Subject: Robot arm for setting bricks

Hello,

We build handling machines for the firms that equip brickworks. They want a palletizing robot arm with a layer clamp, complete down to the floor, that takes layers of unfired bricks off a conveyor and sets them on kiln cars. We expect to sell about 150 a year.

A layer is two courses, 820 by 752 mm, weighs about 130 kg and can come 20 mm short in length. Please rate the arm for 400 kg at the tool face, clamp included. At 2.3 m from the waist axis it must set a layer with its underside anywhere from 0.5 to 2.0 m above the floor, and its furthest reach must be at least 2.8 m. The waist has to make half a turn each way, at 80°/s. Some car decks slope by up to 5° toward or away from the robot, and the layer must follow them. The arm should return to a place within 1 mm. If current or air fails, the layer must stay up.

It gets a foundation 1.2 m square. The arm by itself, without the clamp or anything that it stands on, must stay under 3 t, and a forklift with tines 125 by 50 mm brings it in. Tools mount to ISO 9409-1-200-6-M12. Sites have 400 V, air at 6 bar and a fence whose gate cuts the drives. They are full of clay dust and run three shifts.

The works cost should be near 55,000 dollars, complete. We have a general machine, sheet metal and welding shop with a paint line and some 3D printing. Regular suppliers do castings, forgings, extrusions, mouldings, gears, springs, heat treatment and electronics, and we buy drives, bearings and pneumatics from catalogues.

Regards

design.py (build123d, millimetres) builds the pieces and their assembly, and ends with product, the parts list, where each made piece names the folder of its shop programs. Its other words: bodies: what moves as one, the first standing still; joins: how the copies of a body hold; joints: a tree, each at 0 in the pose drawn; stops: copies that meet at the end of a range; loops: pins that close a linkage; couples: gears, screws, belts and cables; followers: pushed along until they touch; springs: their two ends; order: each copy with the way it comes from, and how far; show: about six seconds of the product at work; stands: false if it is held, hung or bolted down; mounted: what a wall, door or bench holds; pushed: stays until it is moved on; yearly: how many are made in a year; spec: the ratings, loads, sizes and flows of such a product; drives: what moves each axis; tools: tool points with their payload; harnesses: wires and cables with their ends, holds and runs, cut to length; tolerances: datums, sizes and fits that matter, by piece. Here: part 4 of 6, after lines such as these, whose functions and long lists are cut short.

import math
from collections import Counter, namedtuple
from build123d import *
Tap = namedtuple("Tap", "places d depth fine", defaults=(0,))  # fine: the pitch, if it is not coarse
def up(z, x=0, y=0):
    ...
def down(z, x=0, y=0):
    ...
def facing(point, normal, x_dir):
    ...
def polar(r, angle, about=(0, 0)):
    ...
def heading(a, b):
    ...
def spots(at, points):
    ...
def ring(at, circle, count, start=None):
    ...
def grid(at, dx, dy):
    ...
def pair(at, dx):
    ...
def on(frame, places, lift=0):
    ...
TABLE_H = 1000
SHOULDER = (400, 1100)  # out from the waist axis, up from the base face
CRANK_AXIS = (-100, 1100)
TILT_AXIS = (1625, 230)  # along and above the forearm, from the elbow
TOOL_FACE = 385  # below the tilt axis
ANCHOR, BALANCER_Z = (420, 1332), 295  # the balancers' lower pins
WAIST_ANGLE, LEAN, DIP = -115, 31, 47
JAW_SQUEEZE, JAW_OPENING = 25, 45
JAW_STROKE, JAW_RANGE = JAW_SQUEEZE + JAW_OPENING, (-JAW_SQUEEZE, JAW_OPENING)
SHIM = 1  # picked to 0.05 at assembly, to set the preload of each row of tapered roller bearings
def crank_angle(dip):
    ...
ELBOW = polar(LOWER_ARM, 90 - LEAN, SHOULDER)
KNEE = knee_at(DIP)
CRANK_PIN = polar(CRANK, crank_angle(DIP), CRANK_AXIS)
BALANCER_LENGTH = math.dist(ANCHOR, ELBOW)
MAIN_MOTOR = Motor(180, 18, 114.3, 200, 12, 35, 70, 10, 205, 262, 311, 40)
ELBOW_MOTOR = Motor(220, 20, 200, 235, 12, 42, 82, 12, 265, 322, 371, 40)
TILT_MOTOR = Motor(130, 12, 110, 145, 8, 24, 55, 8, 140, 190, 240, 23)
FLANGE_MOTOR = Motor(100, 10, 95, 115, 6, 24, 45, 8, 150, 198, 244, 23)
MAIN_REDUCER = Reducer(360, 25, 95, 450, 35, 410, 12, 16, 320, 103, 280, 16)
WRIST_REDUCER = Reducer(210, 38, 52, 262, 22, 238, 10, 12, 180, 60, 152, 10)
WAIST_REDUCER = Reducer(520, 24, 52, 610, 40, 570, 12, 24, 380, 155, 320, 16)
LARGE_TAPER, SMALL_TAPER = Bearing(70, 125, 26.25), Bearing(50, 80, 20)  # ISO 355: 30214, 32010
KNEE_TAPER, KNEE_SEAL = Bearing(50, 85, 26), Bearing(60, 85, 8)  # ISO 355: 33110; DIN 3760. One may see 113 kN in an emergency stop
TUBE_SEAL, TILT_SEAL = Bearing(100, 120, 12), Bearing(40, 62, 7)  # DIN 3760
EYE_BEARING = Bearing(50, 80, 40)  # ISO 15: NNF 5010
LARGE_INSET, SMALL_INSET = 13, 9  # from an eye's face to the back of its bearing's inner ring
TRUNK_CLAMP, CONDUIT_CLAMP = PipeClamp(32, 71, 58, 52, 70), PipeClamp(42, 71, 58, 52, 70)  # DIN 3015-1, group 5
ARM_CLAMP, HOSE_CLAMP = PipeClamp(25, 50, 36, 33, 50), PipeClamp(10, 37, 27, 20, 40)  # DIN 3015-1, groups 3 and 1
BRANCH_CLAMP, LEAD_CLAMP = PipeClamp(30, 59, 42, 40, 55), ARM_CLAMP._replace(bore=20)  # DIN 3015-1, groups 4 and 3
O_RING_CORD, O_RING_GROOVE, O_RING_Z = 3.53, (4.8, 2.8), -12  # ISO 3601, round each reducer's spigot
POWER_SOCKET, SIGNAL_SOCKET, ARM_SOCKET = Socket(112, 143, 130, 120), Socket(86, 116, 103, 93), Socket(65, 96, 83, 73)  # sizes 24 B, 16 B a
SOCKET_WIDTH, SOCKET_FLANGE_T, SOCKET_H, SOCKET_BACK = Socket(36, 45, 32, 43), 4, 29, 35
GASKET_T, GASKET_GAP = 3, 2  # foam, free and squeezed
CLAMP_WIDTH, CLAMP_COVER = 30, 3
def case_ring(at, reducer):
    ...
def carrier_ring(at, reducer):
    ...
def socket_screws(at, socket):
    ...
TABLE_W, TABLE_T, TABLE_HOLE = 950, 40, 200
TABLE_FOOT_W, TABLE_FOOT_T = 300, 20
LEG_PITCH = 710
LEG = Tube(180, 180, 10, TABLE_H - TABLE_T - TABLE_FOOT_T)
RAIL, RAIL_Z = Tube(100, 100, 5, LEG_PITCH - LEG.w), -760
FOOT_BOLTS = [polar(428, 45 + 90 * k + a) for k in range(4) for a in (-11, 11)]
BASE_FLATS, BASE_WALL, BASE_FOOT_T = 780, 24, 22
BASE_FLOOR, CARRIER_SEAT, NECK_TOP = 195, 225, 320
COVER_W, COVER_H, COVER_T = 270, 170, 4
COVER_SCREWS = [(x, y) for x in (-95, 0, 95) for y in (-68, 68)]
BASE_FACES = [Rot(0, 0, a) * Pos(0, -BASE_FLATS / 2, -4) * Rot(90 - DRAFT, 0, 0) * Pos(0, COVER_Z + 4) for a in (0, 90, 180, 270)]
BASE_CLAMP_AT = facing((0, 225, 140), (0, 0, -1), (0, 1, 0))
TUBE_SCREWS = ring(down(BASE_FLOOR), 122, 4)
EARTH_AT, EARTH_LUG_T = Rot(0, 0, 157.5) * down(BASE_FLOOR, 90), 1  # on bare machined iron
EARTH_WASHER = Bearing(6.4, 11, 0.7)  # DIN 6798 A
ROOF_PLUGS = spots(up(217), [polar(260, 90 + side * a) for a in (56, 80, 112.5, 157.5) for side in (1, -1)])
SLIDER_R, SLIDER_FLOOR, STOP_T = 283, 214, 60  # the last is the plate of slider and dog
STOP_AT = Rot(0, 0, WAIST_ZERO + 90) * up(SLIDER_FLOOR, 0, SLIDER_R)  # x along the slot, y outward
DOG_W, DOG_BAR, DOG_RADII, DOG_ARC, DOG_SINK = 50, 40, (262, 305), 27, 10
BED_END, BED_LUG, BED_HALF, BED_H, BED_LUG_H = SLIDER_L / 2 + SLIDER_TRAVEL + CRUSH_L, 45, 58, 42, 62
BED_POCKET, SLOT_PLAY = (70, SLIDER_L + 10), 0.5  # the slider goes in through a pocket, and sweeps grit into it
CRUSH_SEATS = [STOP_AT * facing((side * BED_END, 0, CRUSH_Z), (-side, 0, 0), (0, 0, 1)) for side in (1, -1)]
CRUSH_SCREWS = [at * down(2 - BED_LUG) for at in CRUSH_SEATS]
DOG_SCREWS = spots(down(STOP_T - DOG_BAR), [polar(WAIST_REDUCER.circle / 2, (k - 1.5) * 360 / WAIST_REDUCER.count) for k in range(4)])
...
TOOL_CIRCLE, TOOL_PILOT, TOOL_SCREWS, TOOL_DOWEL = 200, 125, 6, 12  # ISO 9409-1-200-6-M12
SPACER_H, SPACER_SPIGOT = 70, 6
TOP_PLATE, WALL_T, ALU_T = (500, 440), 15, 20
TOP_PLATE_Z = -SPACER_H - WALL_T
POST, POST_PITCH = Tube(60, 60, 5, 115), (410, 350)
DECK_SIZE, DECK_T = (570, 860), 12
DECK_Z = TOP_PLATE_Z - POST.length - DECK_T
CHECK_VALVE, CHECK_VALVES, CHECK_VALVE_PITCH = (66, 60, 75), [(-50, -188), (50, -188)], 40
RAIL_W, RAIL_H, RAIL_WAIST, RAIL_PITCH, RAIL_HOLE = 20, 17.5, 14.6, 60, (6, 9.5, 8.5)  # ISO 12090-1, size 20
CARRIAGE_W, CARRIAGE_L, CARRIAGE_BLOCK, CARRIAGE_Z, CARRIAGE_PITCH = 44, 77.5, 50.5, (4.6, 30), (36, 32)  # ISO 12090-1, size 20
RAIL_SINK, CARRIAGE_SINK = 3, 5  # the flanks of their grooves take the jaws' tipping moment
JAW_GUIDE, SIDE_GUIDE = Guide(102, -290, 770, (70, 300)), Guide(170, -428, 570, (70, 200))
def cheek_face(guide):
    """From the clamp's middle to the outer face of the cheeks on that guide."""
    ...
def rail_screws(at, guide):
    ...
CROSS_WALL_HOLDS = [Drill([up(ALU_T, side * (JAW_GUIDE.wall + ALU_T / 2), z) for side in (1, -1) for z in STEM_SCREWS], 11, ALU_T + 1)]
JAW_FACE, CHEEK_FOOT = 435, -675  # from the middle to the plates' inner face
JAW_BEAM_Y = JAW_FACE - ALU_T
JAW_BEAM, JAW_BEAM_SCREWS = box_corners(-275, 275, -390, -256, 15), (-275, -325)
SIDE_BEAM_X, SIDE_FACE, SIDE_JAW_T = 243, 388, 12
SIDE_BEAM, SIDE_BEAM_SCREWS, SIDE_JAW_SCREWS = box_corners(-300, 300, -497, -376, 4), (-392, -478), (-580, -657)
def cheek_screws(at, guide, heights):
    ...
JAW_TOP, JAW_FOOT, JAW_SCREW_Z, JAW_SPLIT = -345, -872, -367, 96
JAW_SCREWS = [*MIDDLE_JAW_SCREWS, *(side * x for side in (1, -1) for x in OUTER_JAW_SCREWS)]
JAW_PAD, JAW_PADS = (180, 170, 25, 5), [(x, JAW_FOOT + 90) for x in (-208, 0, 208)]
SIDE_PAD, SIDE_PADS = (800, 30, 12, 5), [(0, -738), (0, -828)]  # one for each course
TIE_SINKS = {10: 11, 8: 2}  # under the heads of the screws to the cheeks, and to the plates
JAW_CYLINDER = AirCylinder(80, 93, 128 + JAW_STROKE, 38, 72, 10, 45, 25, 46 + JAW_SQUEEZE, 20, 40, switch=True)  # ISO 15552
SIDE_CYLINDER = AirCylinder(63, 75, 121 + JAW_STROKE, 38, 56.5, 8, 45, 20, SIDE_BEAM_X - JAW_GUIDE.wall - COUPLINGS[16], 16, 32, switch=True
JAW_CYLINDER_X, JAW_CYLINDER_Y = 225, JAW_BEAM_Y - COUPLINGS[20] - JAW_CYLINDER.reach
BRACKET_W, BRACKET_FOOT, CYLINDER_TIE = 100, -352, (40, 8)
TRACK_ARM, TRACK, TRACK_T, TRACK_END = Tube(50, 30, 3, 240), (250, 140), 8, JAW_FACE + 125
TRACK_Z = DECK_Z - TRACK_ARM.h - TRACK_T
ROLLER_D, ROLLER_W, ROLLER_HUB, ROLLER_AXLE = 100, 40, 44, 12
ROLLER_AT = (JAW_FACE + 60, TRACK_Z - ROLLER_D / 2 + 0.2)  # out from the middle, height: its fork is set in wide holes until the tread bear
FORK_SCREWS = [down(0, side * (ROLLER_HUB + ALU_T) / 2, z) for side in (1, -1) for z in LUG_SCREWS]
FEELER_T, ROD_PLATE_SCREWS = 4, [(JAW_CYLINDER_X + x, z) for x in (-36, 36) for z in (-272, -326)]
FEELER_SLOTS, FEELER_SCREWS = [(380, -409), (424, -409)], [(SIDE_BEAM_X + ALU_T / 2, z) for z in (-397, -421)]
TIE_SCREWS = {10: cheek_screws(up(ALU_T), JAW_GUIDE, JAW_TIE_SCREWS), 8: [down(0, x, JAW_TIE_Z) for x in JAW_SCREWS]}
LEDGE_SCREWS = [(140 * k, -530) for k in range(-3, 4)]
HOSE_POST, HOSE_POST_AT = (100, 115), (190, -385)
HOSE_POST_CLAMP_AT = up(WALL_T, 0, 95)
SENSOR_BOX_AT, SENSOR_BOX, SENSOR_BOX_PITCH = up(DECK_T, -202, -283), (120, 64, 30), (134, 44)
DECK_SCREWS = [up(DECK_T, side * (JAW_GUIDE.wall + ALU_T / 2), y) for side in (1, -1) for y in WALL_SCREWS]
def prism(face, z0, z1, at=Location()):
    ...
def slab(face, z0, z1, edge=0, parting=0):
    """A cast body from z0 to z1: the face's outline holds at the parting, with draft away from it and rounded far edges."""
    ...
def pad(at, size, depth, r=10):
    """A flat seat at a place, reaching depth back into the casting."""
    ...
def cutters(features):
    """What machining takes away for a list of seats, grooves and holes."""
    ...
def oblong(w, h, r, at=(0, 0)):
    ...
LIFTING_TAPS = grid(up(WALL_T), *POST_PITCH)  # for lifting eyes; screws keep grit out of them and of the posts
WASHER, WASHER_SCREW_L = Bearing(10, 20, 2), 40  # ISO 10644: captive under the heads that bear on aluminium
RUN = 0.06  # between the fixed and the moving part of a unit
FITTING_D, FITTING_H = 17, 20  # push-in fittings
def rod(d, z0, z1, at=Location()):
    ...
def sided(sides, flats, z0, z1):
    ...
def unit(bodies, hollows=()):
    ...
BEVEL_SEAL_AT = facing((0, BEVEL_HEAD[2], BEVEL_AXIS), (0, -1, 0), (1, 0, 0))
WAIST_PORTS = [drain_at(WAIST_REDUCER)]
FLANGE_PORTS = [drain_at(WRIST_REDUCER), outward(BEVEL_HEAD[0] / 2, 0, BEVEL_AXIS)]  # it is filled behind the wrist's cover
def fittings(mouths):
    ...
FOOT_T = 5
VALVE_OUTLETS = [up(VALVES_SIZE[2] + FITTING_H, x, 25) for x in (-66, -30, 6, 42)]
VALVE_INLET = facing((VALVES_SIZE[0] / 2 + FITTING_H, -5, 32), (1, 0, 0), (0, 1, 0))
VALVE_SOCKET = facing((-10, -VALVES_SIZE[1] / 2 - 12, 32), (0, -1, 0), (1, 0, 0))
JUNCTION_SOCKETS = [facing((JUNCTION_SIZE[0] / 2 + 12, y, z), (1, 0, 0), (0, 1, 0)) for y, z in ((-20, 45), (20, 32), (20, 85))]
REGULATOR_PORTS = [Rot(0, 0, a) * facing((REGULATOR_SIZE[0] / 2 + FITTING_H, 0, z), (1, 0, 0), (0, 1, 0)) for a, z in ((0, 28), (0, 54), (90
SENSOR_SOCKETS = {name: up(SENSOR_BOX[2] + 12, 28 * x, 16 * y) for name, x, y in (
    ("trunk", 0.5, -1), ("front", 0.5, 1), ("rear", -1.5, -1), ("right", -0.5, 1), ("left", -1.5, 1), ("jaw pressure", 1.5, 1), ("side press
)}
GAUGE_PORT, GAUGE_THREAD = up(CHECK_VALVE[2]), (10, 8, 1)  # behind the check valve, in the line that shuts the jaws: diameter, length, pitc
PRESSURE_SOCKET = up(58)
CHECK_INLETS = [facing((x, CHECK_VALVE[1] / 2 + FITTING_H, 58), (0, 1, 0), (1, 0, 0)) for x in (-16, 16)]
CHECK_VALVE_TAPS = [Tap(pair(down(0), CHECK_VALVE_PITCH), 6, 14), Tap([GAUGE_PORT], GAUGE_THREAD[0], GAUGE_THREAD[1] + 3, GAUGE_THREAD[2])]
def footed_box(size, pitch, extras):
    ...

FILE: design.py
def valve_terminal():
    length, width, height = VALVES_SIZE
    valves = [prism(oblong(30, width - 4, 3, (x, 0)), 0, height) for x in (-66, -30, 6, 42, 78)]
    return footed_box(VALVES_SIZE, VALVES_PITCH, [prism(oblong(length, width, 4), 0, 46), valves, fittings([*VALVE_OUTLETS, VALVE_INLET]), rod(12, -14, 0, VALVE_SOCKET)])


def junction_box():
    length, width, height = JUNCTION_SIZE
    return footed_box(JUNCTION_SIZE, JUNCTION_PITCH, [prism(oblong(length, width, 8), 0, height - 10), slab(oblong(length + 3, width + 3, 9), height - 10, height, 3), [rod(12, -14, 0, p) for p in JUNCTION_SOCKETS]])


def regulator():
    length, width, height = REGULATOR_SIZE
    gauge = rod(42, 0, 22, facing((0, -width / 2, height / 2), (0, -1, 0), (1, 0, 0)))
    return footed_box(REGULATOR_SIZE, REGULATOR_PITCH, [prism(oblong(length, width, 6), 0, height), sided(12, 48, height, height + 55), gauge, fittings(REGULATOR_PORTS)])


def sensor_box():
    return footed_box(SENSOR_BOX, SENSOR_BOX_PITCH, [prism(oblong(*SENSOR_BOX[:2], 4), 0, SENSOR_BOX[2]), [rod(12, -14, 0, p) for p in SENSOR_SOCKETS.values()]])


def pressure_switch():
    return unit([rod(GAUGE_THREAD[0], -GAUGE_THREAD[1], 0), sided(6, 22, 0, 10), rod(21, 10, 46), rod(12, -14, 0, PRESSURE_SOCKET)])


def check_valve_block(outlets):
    return unit([prism(oblong(*CHECK_VALVE[:2], 4), 0, CHECK_VALVE[2]), fittings(CHECK_INLETS + outlets)], [cutters(CHECK_VALVE_TAPS)])


# An air cylinder: its front face lies on z = 0, and its rod, partly out, points to +z.
def cylinder_ports(c):
    return [facing((0, c.square / 2 + FITTING_H, z), (0, 1, 0), (1, 0, 0)) for z in (-c.cap / 2, c.cap / 2 - c.length)]


def cylinder_switch(c):
    return facing((c.square / 4, c.square / 2 + 6, -c.length / 2), (0, 1, 0), (1, 0, 0))


def cylinder_taps(c):
    return Tap(grid(up(0), c.pitch, c.pitch), c.screw, 17)


def cylinder_body(c):
    caps = [prism(oblong(c.square, c.square, 6), z, z + c.cap) for z in (-c.cap, -c.length)]
    bodies = [prism(oblong(c.square - 3, c.square - 3, 14), -c.length, 0), caps, rod(c.collar, 0, 30), fittings(cylinder_ports(c))]
    if c.switch:
        bodies.append(pad(cylinder_switch(c), (8, JAW_STROKE + 35), 10, 2))
    return unit(bodies, [rod(c.bore + RUN, c.cap - c.length, -c.cap), rod(c.rod + RUN, -c.cap, 30), cutters([cylinder_taps(c)])])


def cylinder_rod(c):
    back = c.cap - c.length + JAW_SQUEEZE
    return unit([rod(c.bore, back, -c.cap - JAW_OPENING), rod(c.rod, back, c.reach), rod(c.thread, c.reach, c.reach + c.stud)])


# ------------------------------------------------------------------ where the links stand
def link_at(origin, angle, z=0):
    return SIDE * Pos(*origin, z) * Rot(0, 0, angle)


BASE = up(TABLE_H)
TURNING = BASE * Rot(0, 0, WAIST_ANGLE)
SIDE = TURNING * Rot(90, 0, 0)
SHOULDER_AT, CRANK_AXIS_AT = link_at(SHOULDER, 0), link_at(CRANK_AXIS, 0)
ARM_AT = link_at(SHOULDER, 90 - LEAN)
ROCKER_AT = link_at(SHOULDER, heading(SHOULDER, KNEE))
CRANK_AT = link_at(CRANK_AXIS, crank_angle(DIP))
COUPLER_AT = link_at(KNEE, heading(KNEE, CRANK_PIN), COUPLER_Z)
LINK_AT = link_at(KNEE, 90 - LEAN)
FOREARM_AT = link_at(ELBOW, -DIP)
WRIST_AT = FOREARM_AT * Pos(*TILT_AXIS) * Rot(0, 0, DIP)
TOOL = Pos((WRIST_AT * Pos(0, -TOOL_FACE)).position)
BALANCERS = {side: SIDE * facing((*ELBOW, z), (*polar(1, heading(ANCHOR, ELBOW)), 0), (0, 0, 1)) for side, z in (("right", BALANCER_Z), ("left", -BALANCER_Z))}
SPRINGS = {"Outer spring": 0, "Inner spring": SPRING_STEP}
BATTERY_AT, *PLAIN_COVERS, CONNECTORS_AT = on(BASE, BASE_FACES, GASKET_GAP)
ARM_PLUG_AT = SIDE * PLUG_PLATE_AT * up(COVER_T + SOCKET_H)
VALVE_PLATE_AT = FOREARM_AT * VALVE_PAD_AT
WAIST_STOOL = TURNING * STOOL_SEAT
SHOULDER_WALL, ELBOW_WALL = SHOULDER_AT * up(SHOULDER_CASE_Z + MOTOR_FACE), CRANK_AXIS_AT * up(ELBOW_CASE_Z + MOTOR_FACE)
ADAPTER_AT = WRIST_AT * up(BARREL_Z[1])
OUTLET_AT = WRIST_AT * WRIST_COVER_AT * up(GASKET_GAP + COVER_T, *AIR_OUTLET) * Rot(0, 0, -90)
MOTORS = {  # size, kind, and where the flange lies
    "waist": (MAIN_MOTOR, "Main", WAIST_STOOL * up(STOOL_H)),
    "shoulder": (MAIN_MOTOR, "Main", SHOULDER_WALL * Rot(0, 0, -90)),
    "elbow": (ELBOW_MOTOR, "Elbow", ELBOW_WALL * up(STOOL_H) * Rot(0, 0, -90)),
    "tilt": (TILT_MOTOR, "Tilt", ADAPTER_AT * up(ADAPTER_H) * Rot(0, 0, 180)),
    "flange": (FLANGE_MOTOR, "Flange", WRIST_AT * FLANGE_MOTOR_AT * Rot(0, 0, 180)),
}
JAWS = {"front": TOOL * Location(Plane.XZ), "rear": TOOL * Rot(0, 0, 180) * Location(Plane.XZ)}  # z points the way the jaw opens
SIDE_JAWS = {"right": TOOL * Location(Plane.YZ), "left": TOOL * Rot(0, 0, 180) * Location(Plane.YZ)}
JAW_PLATES = ("Left jaw plate", "Middle jaw plate", "Right jaw plate")
SIDES = {"Right": 1, "Left": -1}
JAW_CYLINDERS = {kind: up(JAW_CYLINDER_Y, side * JAW_CYLINDER_X, JAW_GUIDE.z) * Rot(0, 0, -90 * side) for kind, side in (("Jaw", 1), ("Twin", -1))}
SIDE_CYLINDER_AT = facing((0, SIDE_GUIDE.z, SIDE_BEAM_X + ALU_T), (0, 0, -1), (-1, 0, 0))
FORK_AT = facing((ROLLER_HUB / 2, 0, 0), (-1, 0, 0), (0, 0, 1))
AXLE_AT = FORK_AT * Pos(*ROLLER_AT)
POST_AT = TOOL * up(DECK_Z + DECK_T, *HOSE_POST_AT) * Location(Plane.XZ)
CHECK_VALVES_AT = [TOOL * down(TOP_PLATE_Z, *at) for at in CHECK_VALVES]
GROMMET_AT = SIDE * POCKET_PADS[3] * POCKET_BRACKET_AT * Pos(BRACKET_WINDOW_X, 0, (POCKET_T - GROMMET_T) / 2)
CHECK_BLOCKS = ("Main check valve block", "Check valve block")
CLAMP_KINDS = {"Trunk clamp": TRUNK_CLAMP, "Branch clamp": BRANCH_CLAMP, "Lead clamp": LEAD_CLAMP, "Arm clamp": ARM_CLAMP, "Hose clamp": HOSE_CLAMP, "Conduit clamp": CONDUIT_CLAMP}
CLAMPS = {  # what holds the cables: piece, body and seat
    "base": ("Trunk clamp", "stand", BASE * BASE_CLAMP_AT),
    "deck": ("Trunk clamp", "frame", TURNING * DECK_CLAMP_AT),
    "pit": ("Branch clamp", "frame", TURNING * PIT_CLAMP_AT),
    "motors": ("Branch clamp", "frame", SIDE * MOTOR_CLAMP_AT),
    "cheek": ("Lead clamp", "frame", SIDE * LEAD_CLAMP_AT),
    "riser": ("Arm clamp", "frame", SIDE * RISER_CLAMP_AT),
    **{f"saddle {k}": ("Arm clamp", "left balancer", BALANCERS["left"] * at * SADDLE_FACE) for k, at in enumerate(SADDLES, 1)},
    "elbow": ("Arm clamp", "forearm", FOREARM_AT * ELBOW_CLAMP_AT),
    "nose": ("Arm clamp", "forearm", FOREARM_AT * NOSE_CLAMP_AT),
    "housing": ("Arm clamp", "wrist", WRIST_AT * HOUSING_CLAMP_AT),
    "hose": ("Hose clamp", "wrist", WRIST_AT * HOSE_CLAMP_AT),
    "mast": ("Conduit clamp", "forearm", VALVE_PLATE_AT * MAST_AT * MAST_CLAMP_AT),
    "post": ("Conduit clamp", "clamp", POST_AT * HOSE_POST_CLAMP_AT),
}

# ------------------------------------------------------------------ every copy, in the order of assembly
# A Fit is copies of one piece on one body, with the way out of their places in their own axes, what they are joined to, and any further moves.
# A list of Fits is one bought unit. A Group is built aside, and comes in along its path.
Fit = namedtuple("Fit", "body piece places way joins then", defaults=((0, 0, 60), {}, ()))
Group = namedtuple("Group", "name frame path steps")
BELOW = (0, 0, -60)
PIN_BODY = {"Shoulder pin-1": "frame", "Crank pin-1": "crank", "Knee pin-1": "link", "Tail pin-1": "forearm", "Elbow trunnion-1": "lower arm", "Elbow trunnion-2": "lower arm"}


def screws(body, d, length, places, beyond=2):
    return Fit(body, f"Screw M{d}x{length}", places, (0, 0, length + beyond))


def washer_screws(body, places):
    return Fit(body, "Washer screw", on(up(0), places, WASHER.width), (0, 0, WASHER_SCREW_L + 2))


def nipples(body, frame, places):
    return Fit(body, "Grease nipple", on(frame, places), (0, 0, 10))


def clamps(*names):
    for piece, body, seat in map(CLAMPS.get, names):
        size = CLAMP_KINDS[piece]
        yield Fit(body, piece, [seat], (0, 0, 20))
        yield screws(body, 6, size.screw, pair(seat * up(size.height + CLAMP_COVER), size.pitch))


def motor(axis, body, screw_length, key_at):
    size, kind, at = MOTORS[axis]
    fixed = [Fit(body, f"{kind} motor {part}", [at], (0, 0, size.shaft_length + 10)) for part in ("stator", "brake", "encoder")]
    yield [*fixed, Fit(f"{axis} rotor", f"{kind} motor rotor", [key_at])]
    yield screws(body, size.screw, screw_length, ring(at * up(size.flange), size.circle, 4))


def tapers(kind, housing, body, faces, pins):
    """In each face of an eye: a tapered roller bearing, and a seal with its lip outward, which keeps dust out and lets spent grease pass."""
    size, inset = {"Large": (LARGE_TAPER, LARGE_INSET), "Small": (SMALL_TAPER, SMALL_INSET), "Knee": (KNEE_TAPER, SMALL_INSET)}[kind]
    for face, pin in zip(faces, pins):
        seat = face * up(-inset - size.width)
        yield Fit(body, f"{kind} bearing cup", [seat], joins={housing: "press"})
        yield Fit(PIN_BODY[pin], f"{kind} bearing cone", [seat])
        yield Fit(body, f"{kind} lip seal", [face * up(0.5 - inset)], joins={housing: "press"})

def sealed(kind, case):
    """A reducer's case, and the O-ring that it comes with."""
    return [case, Fit(case.body, f"{kind} O-ring", [case.places[0] * up(O_RING_Z)])]


def ringed(body, piece, o_ring_, at, groove, way):
    """A turned piece with its O-ring rolled on."""
    return Group(piece.lower(), at, [(0, 0, way)], [Fit(body, piece, [at]), Fit(body, o_ring_, [at * up(groove.z + groove.width / 2)], (0, 0, -way))])


def end_cap(body, at):
    yield Fit(body, "End cap", [at], (0, 0, 20))
    yield screws(body, 12, 30, [at * up(END_CAP_T)])


def pinned(body, pin, face, stack, sleeve, length):
    """A link pin from one side; its sleeve, shim, cap and screw from the other draw the bearings up."""
    yield Fit(body, pin, [face], (0, 0, stack + 5))
    yield screws(body, 8, 25, ring(face * up(PIN_FLANGE[1]), PIN_CIRCLE, PIN_SCREWS))
    yield Fit(body, sleeve, [face * down(length - stack)])
    yield Fit(body, "Small shim", [face * down(SHIM - stack)])
    yield from end_cap(body, face * down(-stack))


def table():
    yield Fit("stand", "Table top", [BASE * up(-TABLE_T)])
    corners = [Rot(0, 0, 90 * k) * Pos(LEG_PITCH / 2, LEG_PITCH / 2) for k in range(4)]
    yield Fit("stand", "Table leg", on(up(0), corners, TABLE_FOOT_T), BELOW, {"Table top-1": "weld"})
    for k, corner in enumerate(corners, 1):
        yield Fit("stand", "Table rail", [corner * facing((-LEG.w / 2, 0, TABLE_H + RAIL_Z), (-1, 0, 0), (0, 1, 0))], (200, 0, 0), {f"Table leg-{n}": "weld" for n in (k, k % 4 + 1)})
        yield Fit("stand", "Table foot", [corner], BELOW, {f"Table leg-{k}": "weld"})


def waist():
    idler = TURNING * up(GEAR_Z, *IDLER_AT) * Rot(0, 0, GEAR_LINE + 180 / IDLER_TEETH)
    centre = TURNING * up(GEAR_Z) * Rot(0, 0, GEAR_LINE)
    pin_end = TURNING * down(IDLER_PIN.start, *IDLER_AT)
    lower, upper = ([Fit("idler", "Idler bearing outer ring", [at], BELOW, {"Idler gear-1": "press"}), Fit("frame", "Idler bearing inner ring", [at])] for at in (idler, idler * down(GEAR_W)))
    yield Fit("frame", "Turntable", [TURNING])
    yield Group("idler", TURNING, [(*polar(-IDLER_R, GEAR_LINE), 0), (0, 0, -120)], [
        Fit("idler", "Idler gear", [idler]),
        lower,
        Fit("frame", "Idler spacer", [idler]),
        upper,
    ])
    yield Fit("frame", "Idler pin", [TURNING * Pos(*IDLER_AT)], (0, 0, 160))  # above the grease, and bedded in liquid gasket
    yield screws("frame", 6, 20, on(TURNING, IDLER_SCREWS, 10))
    yield Fit("frame", "Idler washer", [pin_end])
    yield screws("frame", 10, 20, [pin_end * up(2.5)])
    yield Group("waist reducer", BASE, [(0, 0, -120)], [
        [*sealed("Waist", Fit("frame", "Waist reducer case", [TURNING * down(CASE_SEAT)])), Fit("stand", "Waist reducer carrier", [BASE * down(CASE_SEAT)]), Fit("centre gear", "Waist reducer input", [centre])],
        Fit("frame", "Grease plug", on(TURNING * down(CASE_SEAT), WAIST_PORTS, -1)),
        Fit("centre gear", "Centre gear", [centre]),
        screws("centre gear", 8, 30, on(centre, CENTRE_GEAR_SCREWS)),
    ])
    dog = TURNING * up(CASE_SEAT - WAIST_REDUCER.thick - STOP_T)
    yield screws("frame", 12, 60, case_ring(TURNING * down(CASE_SEAT - WAIST_REDUCER.thick), WAIST_REDUCER)[2:-2])
    yield Group("waist dog", dog, [BELOW], [Fit("frame", "Waist dog", [dog]), Fit("frame", "Dog pin", [dog * up(STOP_T - DOG_PIN[1] / 2, SLIDER_R)], joins={"Waist dog-1": "press"})])
    yield screws("frame", 12, 90, on(dog, DOG_SCREWS, -DOG_SINK))
    yield Group("base", BASE, [(0, 0, -120)], [
        Fit("stand", "Base", [BASE]),
        Fit("stand", "Grease plug", on(BASE, ROOF_PLUGS, -3)),
        Fit("slider", "Stop slider", [BASE * STOP_AT * Location(Plane.XZ.offset(-STOP_T / 2))], (BED_END - BED_POCKET[1] / 2, 0, 0), then=[(0, 100, 0)]),
        Fit("stand", "Crush cup", on(BASE, CRUSH_SEATS), (80, 0, 0)),
        screws("stand", 10, 140, on(BASE, CRUSH_SCREWS)),
    ])
    yield screws("stand", 16, 55, carrier_ring(BASE * down(BASE_FLOOR), WAIST_REDUCER))
    yield Fit("frame", "Tube lip seal", [TURNING * down(DECK - 4)], BELOW, {"Turntable-1": "press"})
    yield ringed("stand", "Cable tube", "Tube O-ring", BASE, TUBE_GROOVE, -490)
    yield screws("stand", 6, 20, on(BASE, TUBE_SCREWS, 10))
    yield Fit("stand", "Lower cable guide", [BASE], BELOW)
    yield screws("stand", 6, 20, on(BASE, LOWER_GUIDE_SCREWS, 12))
    yield Fit("stand", "Earth lock washer", [BASE * EARTH_AT], (0, 0, 14))
    yield Fit("stand", "Earth screw", [BASE * EARTH_AT * up(EARTH_WASHER.width + EARTH_LUG_T)], (0, 0, 14))
    yield Fit("frame", "Grease plug", on(TURNING, GREASE_PLUGS))
    yield Group("cable guide", TURNING, [(0, 0, 120)], [Fit("frame", "Cable guide", [TURNING]), Fit("frame", "Cable bung", [TURNING * up(BUNG_Z)], joins={"Cable guide-1": "press"})])
    yield screws("frame", 6, 20, on(TURNING, GUIDE_SCREWS, GUIDE_T))
    yield from clamps("base", "deck", "pit")


def waist_drive():
    pinion = TURNING * Pos(*PINION_AT) * Rot(0, 0, GEAR_LINE)
    lower, upper = ([Fit("frame", "Pinion bearing outer ring", [pinion * up(z)], (0, 0, 160)), Fit("waist rotor", "Pinion bearing inner ring", [pinion * up(z)], joins={"Waist pinion-1": "press"})] for z in PINION_BEARINGS)
    yield Group("waist pinion", BASE, [(0, 0, 170)], [
        Fit("waist rotor", "Waist pinion", [pinion]),
        lower,
        Fit("waist rotor", "Pinion spacer", [pinion], (0, 0, 160)),
        upper,
        Fit("waist rotor", "Circlip", [pinion * up(CIRCLIP_GROOVE.z)], (0, 0, 90), {"Waist pinion-1": "snap"}),
    ])
    yield Fit("frame", "Motor stool", [WAIST_STOOL], (0, 0, 120))
    yield from motor("waist", "frame", 120, pinion * up(FRAME_SEAT + STOOL_H))


def main_reducer(kind, link, body, fixed, case_z, rotor):
    at = link * up(case_z)
    yield [*sealed(kind, Fit(body, f"{kind} reducer case", [at])), Fit("frame", f"{kind} reducer carrier", [fixed * up(case_z)]), Fit(rotor, f"{kind} reducer input", [fixed * up(case_z + MOTOR_FACE)])]
    yield Fit("frame", "Small lip seal", [fixed * down(case_z + MAIN_REDUCER.face)], BELOW, {f"{kind} reducer carrier-1": "press"})
    yield screws(body, 12, 55, case_ring(at * up(MAIN_REDUCER.thick), MAIN_REDUCER))


def covers(body, places):
    yield Fit(body, "Arm cover", places, (0, 0, 20))
    yield screws(body, 6, 12, [p for at in places for p in grid(at * up(PLATE_T), *PLATE_PITCH)])


def turning_frame():
    for pin, at in zip(("Frame dowel", "Diamond pin"), FRAME_DOWELS):
        yield Fit("frame", pin, [TURNING * up(FRAME_SEAT - 20, *at) * Rot(0, 0, heading(*FRAME_DOWELS))], joins={"Turntable-1": "press"})
    yield Fit("frame", "Turning frame", [SIDE], (0, 500, 0))
    yield screws("frame", 16, 65, spots(TURNING * up(FRAME_FOOT_TOP), FRAME_SCREWS[:5]), 800)
    for side, row in ((1, FRAME_SCREWS[5:10]), (-1, FRAME_SCREWS[10:])):
        yield screws("frame", 16, 65, spots(TURNING * up(FRAME_FOOT_TOP), row))._replace(then=[(0, 300 * side, 0)])
    yield Fit("frame", "Shoulder buffer", on(SIDE, [*BUFFERS_AT, ROCKER_BUFFER_AT]), (0, 0, 25))
    plug_plate = SIDE * PLUG_PLATE_AT
    yield Group("plug plate", plug_plate, [BELOW], [
        Fit("frame", "Plug plate", [plug_plate]),
        Fit("frame", "Arm socket", [plug_plate * up(COVER_T)]),
        screws("frame", 4, 8, socket_screws(plug_plate * up(COVER_T + SOCKET_FLANGE_T), ARM_SOCKET)),
    ])
    yield screws("frame", 6, 12, on(SIDE, PLUG_PLATE_TAPS.places, COVER_T))
    yield Group("crank", SIDE, [(0, 0, -105), (0, 900, 0)], [
        Fit("crank", "Crank", [CRANK_AT]),
        Fit("crank", "Grease plug", on(CRANK_AT, CRANK_PLUG_TAPS.places, -5)),
        *main_reducer("Elbow", CRANK_AT, "crank", CRANK_AXIS_AT, ELBOW_CASE_Z, "elbow rotor"),
        Group("coupler", SIDE, [BELOW], [
            Fit("coupler", "Coupler", [COUPLER_AT]),
            nipples("coupler", COUPLER_AT, COUPLER_NIPPLES),
            *tapers("Knee", "Coupler-1", "coupler", on(COUPLER_AT, COUPLER_FACES[:2]), ["Knee pin-1"] * 2),
            *tapers("Small", "Coupler-1", "coupler", on(COUPLER_AT, COUPLER_FACES[2:]), ["Crank pin-1"] * 2),
            Fit("link", "Short sleeve", [LINK_AT], BELOW),
        ]),
        *pinned("crank", "Crank pin", CRANK_AT * CRANK_PIN_FACE, CRANK_STACK, "Short sleeve", SHORT_SLEEVE_L),
    ])
    yield screws("frame", 16, 55, carrier_ring(ELBOW_WALL * up(CARRIER_WALL - REDUCER_WALL), MAIN_REDUCER))
    yield Group("lower arm", SIDE, [(0, 0, -6), (0, 900, 0)], [
        Fit("lower arm", "Lower arm", [ARM_AT]),
        Fit("lower arm", "Grease plug", on(ARM_AT, ARM_PLUGS + RIM_PLUGS, -2)),
        Fit("lower arm", "Grease disc", [ARM_AT * up(SUPPORT_END)], BELOW),
        *covers("lower arm", on(ARM_AT, HATCHES)),
        Fit("lower arm", "Type plate", [ARM_AT * PLATE_AT]),
        screws("lower arm", 6, 12, grid(ARM_AT * PLATE_AT * up(PLATE_T), *PLATE_PITCH)),
        *main_reducer("Main", ARM_AT, "lower arm", SHOULDER_AT, SHOULDER_CASE_Z, "shoulder rotor"),
        Fit("frame", "Shoulder end cap", [SHOULDER_AT * up(SUPPORT_END)], BELOW),
        [Fit("lower arm", "Support bearing outer ring", [ARM_AT * up(SUPPORT_Z)], BELOW, {"Lower arm-1": "press"}), Fit("frame", "Support bearing inner ring", [SHOULDER_AT * up(SUPPORT_Z)])],
        Fit("lower arm", "Large lip seal", [ARM_AT * down(SUPPORT_Z - 0.5)], joins={"Lower arm-1": "press"}),
        Fit("frame", "Shoulder spacer", [SHOULDER_AT], BELOW),
        Group("rocker", SIDE, [BELOW], [
            Fit("rocker", "Rocker", [ROCKER_AT]),
            nipples("rocker", ROCKER_AT, ROCKER_NIPPLES),
            Fit("rocker", "Shoulder buffer", [ROCKER_AT * HORN_BUFFER_AT], (0, 0, 25)),
            *tapers("Large", "Rocker-1", "rocker", on(ROCKER_AT, ROCKER_HUB_FACES), ["Shoulder pin-1"] * 2),
            *tapers("Knee", "Rocker-1", "rocker", on(ROCKER_AT, ROCKER_EYE_FACES), ["Knee pin-1"] * 2),
            Fit("link", "Short sleeve", [LINK_AT * up(-SHORT_SLEEVE_L)]),
        ]),
    ])
    yield screws("frame", 16, 55, carrier_ring(SHOULDER_WALL * up(CARRIER_WALL - REDUCER_WALL), MAIN_REDUCER))
    yield Fit("frame", "Support cap", [SHOULDER_AT], (0, 0, -100))
    yield screws("frame", 12, 35, on(SHOULDER_AT, CAP_SCREWS, CHEEK + CAP_SEAT))
    yield Group("shoulder pin", SIDE, [(0, 0, -240)], [Fit("frame", "Shoulder pin", [SHOULDER_AT]), Fit("frame", "Large shim", [SHOULDER_AT * up(SHOULDER_PIN.outside[1][1])], (0, 0, 130))])
    yield screws("frame", 10, 30, on(SHOULDER_AT, SHOULDER_PIN_SCREWS, 12))
    yield nipples("frame", SHOULDER_AT, [PIN_NIPPLE])
    yield screws("frame", 10, 150, on(SHOULDER_AT, DRAW_SCREWS))
    yield Fit("frame", "Motor seat", [SHOULDER_WALL])
    yield from motor("shoulder", "frame", 70, SHOULDER_WALL)
    yield Group("elbow drive shaft", SIDE, [(0, 0, 90)], [Fit("elbow rotor", "Elbow drive shaft", [ELBOW_WALL]), Fit("elbow rotor", "Parallel key", [ELBOW_WALL * KEY_SEAT])])
    yield Fit("frame", "Elbow adapter", [ELBOW_WALL], (0, 0, 120))
    yield screws("frame", 12, 40, on(ELBOW_WALL, ELBOW_ADAPTER_SCREWS), 70)
    yield from motor("elbow", "frame", 40, ELBOW_WALL * up(STOOL_H))


def fork_pockets():
    for k, side in enumerate((1, -1)):
        pads = on(SIDE, POCKET_PADS[2 * k : 2 * k + 2])
        steps = [Fit("frame", "Fork pocket", [SIDE * facing((POCKET_FRONT, POCKET_AT[0], side * POCKET_AT[1]), (-1, 0, 0), (0, 0, 1))])]
        for n, at in enumerate(pads, 2 * k + 1):
            steps += [Fit("frame", "Pocket bracket", [at * POCKET_BRACKET_AT], (0, 0, 200), {f"Fork pocket-{k + 1}": "weld"}), Fit("frame", "Pocket foot", [at], BELOW, {f"Pocket bracket-{n}": "weld"})]
        yield Group(f"fork pocket {k + 1}", pads[0], [(0, 0, 150)], steps)
        yield screws("frame", 16, 35, [p for at in pads for p in spots(at * up(POCKET_T), POCKET_SCREWS)])
    yield Fit("frame", "Cable grommet", [GROMMET_AT], (0, 0, 20), {"Pocket bracket-4": "press"})


def forearm():
    trunnions = on(ARM_AT, TRUNNION_FACES)
    yield Group("long link", LINK_AT, [(500, 0, 0)], [
        Fit("link", "Long link", [LINK_AT]),
        nipples("link", LINK_AT, LINK_NIPPLES),
        *tapers("Small", "Long link-1", "link", on(LINK_AT, LINK_EYE_FACES), ["Tail pin-1"] * 2),
    ])
    yield from pinned("link", "Knee pin", LINK_AT * KNEE_PIN_FACE, KNEE_STACK, "Long sleeve", LONG_SLEEVE_L)
    yield Group("forearm", FOREARM_AT, [(0, 400, 0)], [
        Fit("forearm", "Forearm", [FOREARM_AT]),
        *tapers("Large", "Forearm-1", "forearm", on(FOREARM_AT, HUB_FACES), ["Elbow trunnion-2", "Elbow trunnion-1"]),
        *covers("forearm", [FOREARM_AT * SIDE_COVER_AT]),
        Fit("forearm", "Wrist buffer", on(FOREARM_AT, WRIST_PADS_AT), (0, 0, 25)),
        nipples("forearm", FOREARM_AT, [HUB_NIPPLE]),
    ])
    for k, at in enumerate(trunnions, 1):
        yield Group(f"trunnion {k}", at, [(0, 0, 100)], [Fit("lower arm", "Elbow trunnion", [at]), Fit("lower arm", "Large shim", [at * up(TRUNNION_SEAT)], BELOW)])
    yield screws("lower arm", 12, 40, [p for at in trunnions for p in ring(at * up(20), TRUNNION_CIRCLE, 6)])
    yield from pinned("forearm", "Tail pin", FOREARM_AT * TAIL_PIN_FACE, TAIL_STACK, "Long sleeve", LONG_SLEEVE_L)


def eye_bearing(eye_, body, pin_body, at):
    yield [Fit(body, "Eye bearing outer ring", [at], joins={eye_: "press"}), Fit(pin_body, "Eye bearing inner ring", [at])]
    yield nipples(body, at, [EYE_NIPPLE])


def balancer(k, side):
    at, tube, piston = BALANCERS[side], f"{side} balancer", f"{side} balancer rod"
    head_eye = at * Location(Plane.YZ.offset(-EYE_BEARING.width / 2))
    rod_eye = head_eye * Pos(0, -BALANCER_LENGTH) * Rot(0, 0, 180)
    anchor, weld = SIDE * ANCHOR_FACES[k - 1], {f"Balancer tube-{k}": "weld"}
    yield Group(tube, anchor, [(0, 0, 200)], [  # closed under a press, and hung while the lower arm stands upright, with a jack on its rod
        Fit(tube, "Balancer tube", [at]),
        Fit(tube, "Balancer foot", [at * up(BALANCER_END)], BELOW, weld),
        Fit(tube, "Balancer flange", [at * up(BALANCER_TOP - HEAD_FLANGE_T)], joins=weld),
        Fit(tube, "Cable saddle", on(at, SADDLES) if side == "left" else [], (0, 40, 0), weld),
        Fit(tube, "Rod bush", [at * up(BALANCER_END + ROD_BUSH_Z)], BELOW, {f"Balancer foot-{k}": "press"}),
        Fit(tube, "Rod wiper", [at * down(BALANCER_END + ROD_BUSH_Z)], joins={f"Balancer foot-{k}": "press"}),
        Fit(tube, "Spring guide", [at * up(BALANCER_END + BALANCER_FOOT.outside[-1][1])], (0, 0, 660)),
        screws(tube, 6, 70, on(at * up(BALANCER_END), SPRING_GUIDE_SCREWS)),
        Group(piston, at, [(0, 0, -BALANCER_ROD_L)], [
            Fit(piston, "Balancer rod", [at * up(ROD_EYE[1] - BALANCER_LENGTH)]),
            Fit(piston, "Rod eye", [rod_eye], (0, 30, 0), {f"Balancer rod-{k}": "weld"}),
            *eye_bearing(f"Rod eye-{k}", piston, "frame", rod_eye),
        ]),
        *[Fit(tube, spring, [at * up(SPRING_Z + step)], (0, 0, 660)) for spring, step in SPRINGS.items()],
        Group(f"{tube} piston", at, [(0, 0, 120)], [Fit(piston, "Spring plate", [at * up(PISTON_Z)]), Fit(piston, "Guide ring", [at * up(PISTON_Z + PISTON_GROOVE.z)], joins={f"Spring plate-{k}": "snap"})]),
        screws(piston, 20, 60, [at * up(PISTON_Z + 20)]),
        Group(f"{tube} head", at, [(0, 0, 30)], [
            Fit(tube, "Balancer head", [at * up(BALANCER_TOP)]),
            Fit(tube, "Head eye", [head_eye], (0, 30, 0), {f"Balancer head-{k}": "weld"}),
            *eye_bearing(f"Head eye-{k}", tube, "lower arm", head_eye),
        ]),
        screws(tube, 12, 35, grid(at * up(BALANCER_TOP + HEAD_T), HEAD_PITCH, HEAD_PITCH)),
        nipples(tube, at * up(BALANCER_TOP), [HEAD_NIPPLE]),
    ])
    yield from end_cap("lower arm", ARM_AT * TRUNNION_FACES[k - 1] * up(EYE_END))
    yield Fit("frame", "Anchor pin", [anchor], (0, 0, 80))
    yield screws("frame", 16, 110, [anchor * up(ANCHOR_PIN.outside[-1][1])])
    yield Fit("frame", "Nut M16", [anchor * down(RIGHT_CHEEK_IN - CHEEK)], (0, 0, 22))

def wrist():
    tilt_case, flange_case, cover = on(WRIST_AT, [down(TILT_CASE_Z), FLANGE_CASE_AT, WRIST_COVER_AT * up(GASKET_GAP)])
    yield Group("wrist", FOREARM_AT, [(0, 0, 8), (400, 0, 0)], [
        Fit("wrist", "Wrist housing", [WRIST_AT]),
        Fit("wrist", "Grease plug", on(WRIST_AT, WRIST_PLUGS, -1), (0, 0, 15)),
        [*sealed("Tilt", Fit("wrist", "Tilt reducer case", [tilt_case], (0, 0, 300))), Fit("forearm", "Tilt reducer carrier", [FOREARM_AT * down(TILT_CASE_Z, *TILT_AXIS)]), Fit("tilt rotor", "Tilt reducer input", [MOTORS["tilt"][2]])],
        Fit("wrist", "Reducer pin", [flange_case * REDUCER_PIN_AT * up(-REDUCER_PIN[1] / 2 - 0.5)], joins={"Wrist housing-1": "press"}),
        Group("flange reducer", flange_case, [(0, 0, 140)], [
            [*sealed("Flange", Fit("wrist", "Flange reducer case", [flange_case])), Fit("clamp", "Flange reducer carrier", [TOOL * down(TOOL_FACE + FLANGE_CASE_Y)]), Fit("flange rotor", "Flange reducer input", [MOTORS["flange"][2]])],
            Fit("wrist", "Tilt lip seal", [flange_case * BEVEL_SEAL_AT], BELOW, {"Flange reducer case-1": "press"}),
            Fit("wrist", "Grease plug", on(flange_case, FLANGE_PORTS, -1)),
        ]),
        screws("wrist", 10, 40, [p for at in (tilt_case, flange_case) for p in case_ring(at * up(WRIST_REDUCER.thick), WRIST_REDUCER)]),
        ringed("wrist", "Tilt adapter", "Adapter O-ring", ADAPTER_AT, ADAPTER_GROOVE, 100),
        Fit("wrist", "Grease plug", on(ADAPTER_AT, ADAPTER_PLUGS, -1), (0, 0, 15)),
        screws("wrist", 8, 25, on(WRIST_AT, ADAPTER_SCREWS, 12)),
        Fit("wrist", "Tilt lip seal", [ADAPTER_AT * down(58 + TILT_SEAL.width)], BELOW, {"Tilt adapter-1": "press"}),
        *motor("tilt", "wrist", 25, MOTORS["tilt"][2]),
        Fit("flange rotor", "Flange coupling", [MOTORS["flange"][2] * up(JAW_COUPLING_Z)], (0, 0, 100), {"Flange reducer input-1": "press"}),
        *motor("flange", "wrist", 20, MOTORS["flange"][2]),
        Fit("wrist", "Wrist gasket", [WRIST_AT * WRIST_COVER_AT]),
        Group("wrist cover", cover, [(0, 0, 60)], [
            Fit("wrist", "Wrist cover", [cover]),
            Fit("wrist", "Air outlet", [OUTLET_AT]),
            Fit("wrist", "Panel nut", [cover * down(0, *AIR_OUTLET)]),
        ]),
        screws("wrist", 6, 16, grid(cover * up(COVER_T), *WRIST_COVER_PITCH)),
        Fit("clamp", "Tool flange", [TOOL], BELOW),
        screws("clamp", 10, 30, carrier_ring(TOOL * down(11), WRIST_REDUCER)),
    ])
    yield screws("forearm", 10, 50, carrier_ring(FOREARM_AT * CHEEK_SCREW_FACE, WRIST_REDUCER))


def footed(body, piece, at, pitch):
    yield Fit(body, piece, [at])
    yield screws(body, 6, 12, grid(at * up(FOOT_T), *pitch))


def base_covers():
    yield Fit("stand", "Base gasket", on(BASE, BASE_FACES))
    yield Group("connector plate", CONNECTORS_AT, [(0, 0, 60)], [
        Fit("stand", "Connector plate", [CONNECTORS_AT]),
        *[Fit("stand", name, [CONNECTORS_AT * up(COVER_T, *at)]) for name, (_, at) in SOCKETS.items()],
        screws("stand", 4, 8, on(CONNECTORS_AT, SOCKET_SCREWS, SOCKET_FLANGE_T)),
        Fit("stand", "Air inlet", [CONNECTORS_AT * up(COVER_T, *AIR_INLET)]),
        Fit("stand", "Panel nut", [CONNECTORS_AT * down(0, *AIR_INLET)]),
    ])
    yield Group("battery cover", BATTERY_AT, [(0, 0, 60)], [
        Fit("stand", "Battery cover", [BATTERY_AT]),
        Fit("stand", "Standoff", on(BATTERY_AT, BOARD_POSTS)),
        Fit("stand", "Battery board", [BATTERY_AT * down(-STANDOFF, *BOARD_AT)]),
        screws("stand", 3, 6, on(BATTERY_AT, BOARD_POSTS, STANDOFF + BOARD_T)),
    ])
    yield Fit("stand", "Base cover", PLAIN_COVERS)
    yield screws("stand", 6, 16, [p for at in on(BASE, BASE_FACES, GASKET_GAP) for p in spots(at * up(COVER_T), COVER_SCREWS)])


def services():
    yield Fit("forearm", "Valve plate", [VALVE_PLATE_AT])
    yield screws("forearm", 8, 20, grid(VALVE_PLATE_AT * up(VALVE_PLATE_T), *VALVE_PAD_PITCH))
    yield from footed("forearm", "Valve terminal", VALVE_PLATE_AT * VALVES_AT, VALVES_PITCH)
    yield from footed("forearm", "Junction box", VALVE_PLATE_AT * JUNCTION_AT, JUNCTION_PITCH)
    yield from footed("forearm", "Pressure regulator", VALVE_PLATE_AT * REGULATOR_AT, REGULATOR_PITCH)
    yield Fit("forearm", "Hose mast", [VALVE_PLATE_AT * MAST_AT])
    yield screws("forearm", 8, 16, spots(VALVE_PLATE_AT * MAST_AT * up(MAST.thickness), MAST_SCREWS))
    yield Fit("forearm", "Forearm bracket", [FOREARM_AT * ARM_BRACKET_AT])
    yield screws("forearm", 6, 12, spots(FOREARM_AT * ARM_BRACKET_AT * up(ARM_BRACKET.thickness), ARM_BRACKET_SCREWS))
    yield Fit("forearm", "Hose hoop", [FOREARM_AT * HOOP_AT])
    yield screws("forearm", 6, 16, spots(FOREARM_AT * HOOP_AT * up(HOOP.thickness), HOOP_SCREWS))


def clamp_frame():
    deck = {"Clamp deck-1": "weld"}
    yield Fit("clamp", "Clamp deck", [TOOL * up(DECK_Z)])
    yield Fit("clamp", "Clamp post", grid(TOOL * up(DECK_Z + DECK_T), *POST_PITCH), joins={**deck, "Clamp top plate-1": "weld"})
    yield Fit("clamp", "Clamp top plate", [TOOL * up(TOP_PLATE_Z)])
    yield screws("clamp", 16, 35, on(TOOL * up(TOP_PLATE_Z), LIFTING_TAPS))
    yield Fit("clamp", "Hose post", [POST_AT], (0, 60, 0), deck)
    for k, at in enumerate(JAWS.values(), 1):
        yield Fit("clamp", "Cylinder bracket", pair(at * up(JAW_CYLINDER_Y), 2 * JAW_CYLINDER_X), (0, -60, 0), deck)
        yield Fit("clamp", "Track arm", [at * up(TRACK_END - TRACK_ARM.length, 0, DECK_Z - TRACK_ARM.h / 2)], (0, -60, 0), deck)
        yield Fit("clamp", "Roller track", [at * up(TRACK_END - TRACK[1] / 2, 0, TRACK_Z) * Rot(-90, 0, 0)], BELOW, {f"Track arm-{k}": "weld"})
    for at, brackets in zip(pair(TOOL * up(BRACKET_FOOT), 2 * JAW_CYLINDER_X), ((1, 4), (2, 3))):
        yield Fit("clamp", "Cylinder tie", [at], BELOW, {f"Cylinder bracket-{n}": "weld" for n in brackets})
    for block, at in zip(CHECK_BLOCKS, CHECK_VALVES_AT):
        yield Fit("clamp", block, [at], (0, 120, 0))
    yield screws("clamp", 6, 25, [p for at in CHECK_VALVES_AT for p in pair(at * down(-WALL_T), CHECK_VALVE_PITCH)])
    yield Fit("clamp", "Pressure switch", [at * GAUGE_PORT for at in CHECK_VALVES_AT], (0, 0, 350))  # from below, through the deck's window
    for wall, rail, guide, frames, way in (("Long wall", "Jaw rail", JAW_GUIDE, SIDE_JAWS, (0, -300, 0)), ("Cross wall", "Side rail", SIDE_GUIDE, JAWS, (0, 0, 60))):
        for name, frame in frames.items():
            seat = frame * up(guide.wall + ALU_T - RAIL_SINK, 0, guide.z)
            yield Group(f"{name} wall", frame, [way], [Fit("clamp", wall, [frame * up(guide.wall)]), Fit("clamp", rail, [seat]), screws("clamp", 5, 20, rail_screws(seat * up(RAIL_H - RAIL_HOLE[2]), guide))])
        yield washer_screws("clamp", on(TOOL * up(DECK_Z), DECK_SCREWS) if guide is JAW_GUIDE else [p for at in JAWS.values() for p in on(at * up(guide.wall), CROSS_WALL_HOLDS[0].places)])
    yield from footed("clamp", "Sensor box", TOOL * up(DECK_Z) * SENSOR_BOX_AT, SENSOR_BOX_PITCH)


def cheeks(body, at, kind, guide):
    for hand, side in SIDES.items():
        cheek = at * facing((side * cheek_face(guide), 0, 0), (-side, 0, 0), (0, 0, side))
        backs = [cheek * down(0, side * x, guide.z) for x in guide.blocks]
        yield Group(f"{body} {hand.lower()} cheek", at, [(0, 0, guide.length / 2)], [
            Fit(body, f"{hand} {kind} cheek", [cheek]),
            Fit(body, "Carriage", on(up(0), backs, CARRIAGE_SINK - ALU_T - CARRIAGE_Z[1]), BELOW),
            screws(body, 5, 20, [p for back in backs for p in grid(back, *CARRIAGE_PITCH)]),
        ])


def side_jaw(k, name):
    at, body = SIDE_JAWS[name], f"{name} jaw"
    cylinder, face = at * SIDE_CYLINDER_AT, at * up(SIDE_FACE)
    yield from cheeks(body, at, "side", SIDE_GUIDE)
    yield Group(f"{body} beam", at, [(0, 0, 260)], [
        Fit(body, "Side beam", [at * up(SIDE_BEAM_X)]),
        [Fit(body, "Side cylinder body", [cylinder], (0, 0, -120)), Fit("clamp", "Side cylinder rod", [cylinder])],
        screws(body, 8, 35, grid(cylinder * up(ALU_T), SIDE_CYLINDER.pitch, SIDE_CYLINDER.pitch)),
        Fit("clamp", "Side rod coupler", [cylinder * up(SIDE_CYLINDER.reach)]),
    ])
    yield washer_screws(body, cheek_screws(at * up(SIDE_BEAM_X + ALU_T), SIDE_GUIDE, SIDE_BEAM_SCREWS))
    yield Fit("clamp", "Nut M16x1.5", [at * down(JAW_GUIDE.wall, 0, SIDE_GUIDE.z)], (0, 0, 30))
    yield Group(body, at, [(0, 0, 200)], [
        Fit(body, "Side jaw", [face]),
        Fit(body, "Side ledge", [at * Location(Plane.YZ).inverse()], (-60, 0, 0)),
        screws(body, 6, 16, spots(face * up(SIDE_JAW_T), LEDGE_SCREWS)),
        Fit(body, "Side pad", [face * down(0, *middle) for middle in SIDE_PADS], joins={f"Side jaw-{k}": "glue"}),
    ])
    yield washer_screws(body, cheek_screws(face * up(SIDE_JAW_T), SIDE_GUIDE, SIDE_JAW_SCREWS))


def jaw(k, name):
    at, body = JAWS[name], f"{name} jaw"
    beam, face, axle = at * up(JAW_BEAM_Y), at * up(JAW_FACE), at * AXLE_AT
    for kind, place in JAW_CYLINDERS.items():
        cylinder = at * place
        yield [Fit("clamp", f"{kind} cylinder body", [cylinder], (0, 0, -JAW_CYLINDER.reach - JAW_CYLINDER.stud - 1.5), then=[(0, 150, 0)]), Fit(body, f"{kind} cylinder rod", [cylinder])]
        yield screws("clamp", 10, 30, grid(cylinder * up(WALL_T), JAW_CYLINDER.pitch, JAW_CYLINDER.pitch))
        yield Fit(body, "Jaw rod coupler", [cylinder * up(JAW_CYLINDER.reach)])
    yield from cheeks(body, at, "jaw", JAW_GUIDE)
    yield Group(f"{body} beam", at, [(0, 0, 160)], [
        Fit(body, "Jaw beam", [beam]),
        Fit(body, "Roller lug", [at * FORK_AT * up(z) for z in (-ALU_T, ROLLER_HUB)], (60, 0, 0)),
        washer_screws(body, on(beam, FORK_SCREWS)),
        [Fit(body, "Roller hub", [axle], (90, 0, 0)), Fit(f"{name} roller", "Roller", [axle])],
        screws(body, ROLLER_AXLE, 100, [axle * down(-ALU_T)]),
        Fit(body, "Nut M12", [axle * up(ROLLER_HUB + ALU_T)], (0, 0, 30)),
    ])
    yield washer_screws(body, cheek_screws(face, JAW_GUIDE, JAW_BEAM_SCREWS))
    yield Fit(body, "Nut M20x1.5", pair(face * Pos(0, JAW_GUIDE.z), 2 * JAW_CYLINDER_X), (0, 0, 30))
    yield Fit(body, "Jaw tie", [beam])
    yield screws(body, 10, 30, on(beam, TIE_SCREWS[10], -TIE_SINKS[10]))
    for plate_, middle in zip(JAW_PLATES, JAW_PADS):
        yield Group(f"{name} {plate_.lower()}", at, [(0, 0, 60)], [Fit(body, plate_, [face]), Fit(body, "Jaw pad", [face * down(0, *middle)], joins={f"{plate_}-{k}": "glue"})])
    yield washer_screws(body, [face * up(ALU_T, x, JAW_SCREW_Z) for x in JAW_SCREWS])
    yield screws(body, 8, 30, on(beam, TIE_SCREWS[8], -TIE_SINKS[8]))


def feeler_plate(body, piece, out, holes):
    yield Fit(body, piece, [JAWS["front"] * up(out)])
    yield screws(body, 6, 16, spots(JAWS["front"] * up(out + FEELER_T), holes))


def brick_clamp():
    yield Fit("clamp", "Tool dowel", [TOOL * up(-10, TOOL_CIRCLE / 2)], BELOW, {"Tool flange-1": "press"})
    yield Fit("clamp", "Tool spacer", [TOOL], BELOW)
    yield Fit("clamp", "Tool dowel", [TOOL * up(-SPACER_H - 10, TOOL_CIRCLE / 2)], BELOW, {"Tool spacer-1": "press"})
    yield Group("clamp frame", TOOL, [(0, 0, -200)], list(clamp_frame()))
    yield screws("clamp", 12, 100, ring(TOOL * down(TOP_PLATE_Z), TOOL_CIRCLE, TOOL_SCREWS))
    for k, name in enumerate(SIDE_JAWS, 1):
        yield from side_jaw(k, name)
    yield from feeler_plate("right jaw", "Feeler arm", SIDE_BEAM[1][0], FEELER_SCREWS)
    for k, name in enumerate(JAWS, 1):
        yield from jaw(k, name)
    yield from feeler_plate("front jaw", "Rod plate", JAW_FACE, ROD_PLATE_SCREWS)


BUILD = [
    *table(),
    Group("waist", BASE, [(0, 0, 100)], list(waist())),
    screws("stand", 20, 60, [BASE * up(BASE_FOOT_T, *p) * Rot(0, 0, heading((0, 0), p)) for p in FOOT_BOLTS], 10)._replace(then=[(400, 0, 0)]),
    *waist_drive(),
    *turning_frame(),
    *fork_pockets(),
    *forearm(),
    *balancer(1, "right"),
    *balancer(2, "left"),
    *wrist(),
    *services(),
    *brick_clamp(),
    Fit("frame", "Arm plug", [ARM_PLUG_AT], (0, 0, 50), then=[(150, 0, 0), (0, 0, 300)]),
    *clamps(*list(CLAMPS)[3:]),
    Fit("forearm", "Forearm cover", [FOREARM_AT * TOP_COVER_AT]),
    screws("forearm", 6, 12, spots(FOREARM_AT * TOP_COVER_AT * up(PLATE_T), TOP_COVER_SCREWS)),
    *base_covers(),
]


def point(at):
    return [round(v, 4) for v in at.position]


def towards(at, way=(0, 0, 1)):
    return [round(v, 7) for v in (at * Pos(way)).position - at.position]


Copy = namedtuple("Copy", "name piece body place joins")


def numbered(steps, count):
    """The copies that these steps bring in, with their numbers, and the steps as the fitter's list."""
    found, order = [], []
    for step in steps:
        if isinstance(step, Group):
            inside, aside = numbered(step.steps, count)
            found += inside
            order += [{"group": step.name, "steps": aside}, {"put": [f"@{step.name}"], "path": [towards(step.frame, move) for move in step.path]}]
            continue
        fits, ways = step if isinstance(step, list) else [step], {}
        for fit in fits:
            for k, place in enumerate(fit.places):
                count[fit.piece] += 1
                found.append(Copy(f"{fit.piece}-{count[fit.piece]}", fit.piece, fit.body, place, fit.joins))
                path = tuple(tuple(towards(fits[0].places[k], move)) for move in (fits[0].way, *fits[0].then))
                ways.setdefault(path, []).append(found[-1].name)
        order += [{"put": names, "path": list(map(list, path))} for path, names in ways.items()]
    return found, order


COPIES, ORDER = numbered(BUILD, Counter())


def copies(piece, shape):
    return [c.place * shape for c in COPIES if c.piece == piece]


def copy_at(piece, at):
    """The name of that piece's copy which stands nearest to a place."""
    return min((c for c in COPIES if c.piece == piece), key=lambda c: (c.place.position - at.position).length).name


# ------------------------------------------------------------------ wiring and air
# The controller stands in a cabinet of its own. Through the two sockets in the base it gives:
#   400 V from one servo stage to each motor, with its fuse and overload trip: 23 A at rated torque (peak 57 A) to waist and shoulder, 32 A (peak 51 A) to the elbow, 6.5 A (peak 20 A) to tilt and flange;
#   the elbow's stage weakens its motor's field above 2000 rpm, and limits it to 150 N m to spare the linkage's pins and stops;
#   earth to each motor's case, and to a screw of its own in the base;
#   24 V, 1.3 A at most, from one safety output to each brake, in that motor's cable: the stop circuit cuts stages and brakes together;
#   5 V, 0.5 A to the battery board, which feeds the five encoders and backs them up with 3.6 V;
#   24 V, 0.3 A to the junction box on the forearm, with two outputs for the valves and an IO-Link line to the input hub on the clamp.
# Air at 6 bar comes through a safety exhaust valve G3/8 with soft start, in the same cabinet. The gate's circuit holds it open; without current it vents the line.
# From the base the air goes to the regulator, and from there to the valves and to the outlet on the wrist.
# Without current the valves turn to shut, and without air the pilot check valves keep the jaws shut.
# Each of the four jaws reports "open" in the last 3 of its opening, and "gripped" from 20 before the nominal layer to 3 short of its cylinder's end; shut on nothing it reports neither.
# The robot lifts only with all four gripped and both pressure switches made, and draws away only with all four open.
# Each motor has a jacketed, screened cable with a screened pair for its brake. Only inside the earthed base and waist, where they twist, do its fine-stranded PTFE cores
# and its screen's drain wire go on singly. There they lie loose beside screened signal cables 5 across, and about 450 of their length along the axis takes the half turn.
POWER_CORES = (("U", "black"), ("V", "brown"), ("W", "grey"), ("PE", "green-yellow"), ("BRAKE_A", "red"), ("BRAKE_B", "blue"), ("SCREEN", "white"))
MOTOR_PLUG_PINS = (1, 4, 3, 2, 5, 6, "shell")  # eight-pole M23 and M40 power inserts: 2 is the earth contact, 5 to 8 are the small ones, and the gland grips the screen all round
M12_PINS, M12_COLOURS = (1, 3, 4, 2), {1: "brown", 2: "white", 3: "blue", 4: "black"}  # IEC 60947-5-2: +24 V, 0 V, first and second signal
MOTOR_WIRES = {"Main": (6, 23, 1, 15.5), "Elbow": (10, 32, 1, 18.5), "Tilt": (1.5, 6.5, 0.5, 9.6), "Flange": (1.5, 6.5, 0.5, 9.6)}  # mm2, amps, the brake's mm2, the cable's diameter
SIGNAL_COLOURS = ("red", "black", "blue", "violet", "orange", "white", "green", "yellow", "grey", "pink", "brown", "turquoise", "bare")
CONTROLLER_PINS = ["+5V", "GND", *(f"SD{k}_{line}" for k in range(1, 6) for line in "AB"), "SHIELD"]
CLAMP_SUPPLY, CLAMP_VALVES = ["+24V", "0V"], ["JAW_VALVE", "SIDE_VALVE"]
CLAMP_SIGNALS = [*CLAMP_SUPPLY, *CLAMP_VALVES, "IO_LINK", "SHIELD"]
MAIN_AXES, WRIST_AXES = list(MOTORS)[:3], list(MOTORS)[3:]
# The power socket: 1 to 12 are its 40 A contacts, 13 to 20 those for 16 A, 21 to 37 those for 10 A, and 38 is the earth on its frame.
POWER_CONTACTS = 38
POWER_PINS = {axis: [*range(4 * k + 1, 4 * k + 5), 21 + 2 * k, 22 + 2 * k, 31 + k] for k, axis in enumerate(MOTORS)}
# The arm's connector: 1 to 8 are the 16 A module (0.14 to 4 mm2) for phases and screens, 9 to 33 the 4 A module (to 0.5 mm2) for brakes and signals,
# and 34 and 35 the two earth contacts of its metal frame, which make first and earth both housing and hood.
ARM_CONTACTS = 35
ARM_POWER_PINS = {axis: [*range(4 * k + 1, 4 * k + 4), 34 + k, 9 + 2 * k, 10 + 2 * k, 4 * k + 4] for k, axis in enumerate(WRIST_AXES)}
ARM_SOCKET_PINS = {"tilt": 13, "flange": 19, "clamp": 25}  # where each signal cable starts
ENCODER_CABLE, CLAMP_CABLE, TWIST_CABLE = "6x0.25 screened twisted-pair robot cable", "5x0.25 screened robot cable", "6x0.14 screened twisted-pair robot cable"
CONDUIT = "conduit 32"


def encoder_pins(k):
    return ["+5V", "GND", f"SD{k}_A", f"SD{k}_B", "VBAT", "SHIELD"]


def end(piece, by, mouth, **more):
    return {"on": copy_at(piece, mouth), "by": by, "at": point(mouth), "out": towards(mouth), "row": towards(mouth, (1, 0, 0)), **more}


def held(*names):
    holds = {}
    for name in names:
        piece, _, seat = CLAMPS[name]
        holds[name] = {"by": copy_at(piece, seat), "at": point(seat * up(CLAMP_KINDS[piece].height / 2)), "along": towards(seat, (0, 1, 0))}
    return holds


def breakout(frame, at, along, **more):
    return {"at": point(frame * Pos(at)), "along": towards(frame, Vector(along).normalized()), **more}


def run(start, length, finish, frame=None, *points, cover=None):
    via = [start, length, *(point(frame * Pos(p)) for p in points), finish]
    return {"via": via, "cover": cover} if cover else via


def signal_cable(kind, start, finish, nets, first=1, last=1):
    return {"kind": kind, "from": start, "to": finish, "cores": [[net, str(first + k), str(last + k), SIGNAL_COLOURS[-1 if net == "SHIELD" else k], 0.1] for k, net in enumerate(nets)]}


def m12_cable(kind, start, finish, nets):
    return {"kind": kind, "from": start, "to": finish, "cores": [[net, str(pin), str(pin), M12_COLOURS[pin], 0.1] for net, pin in zip(nets, M12_PINS) if net]}
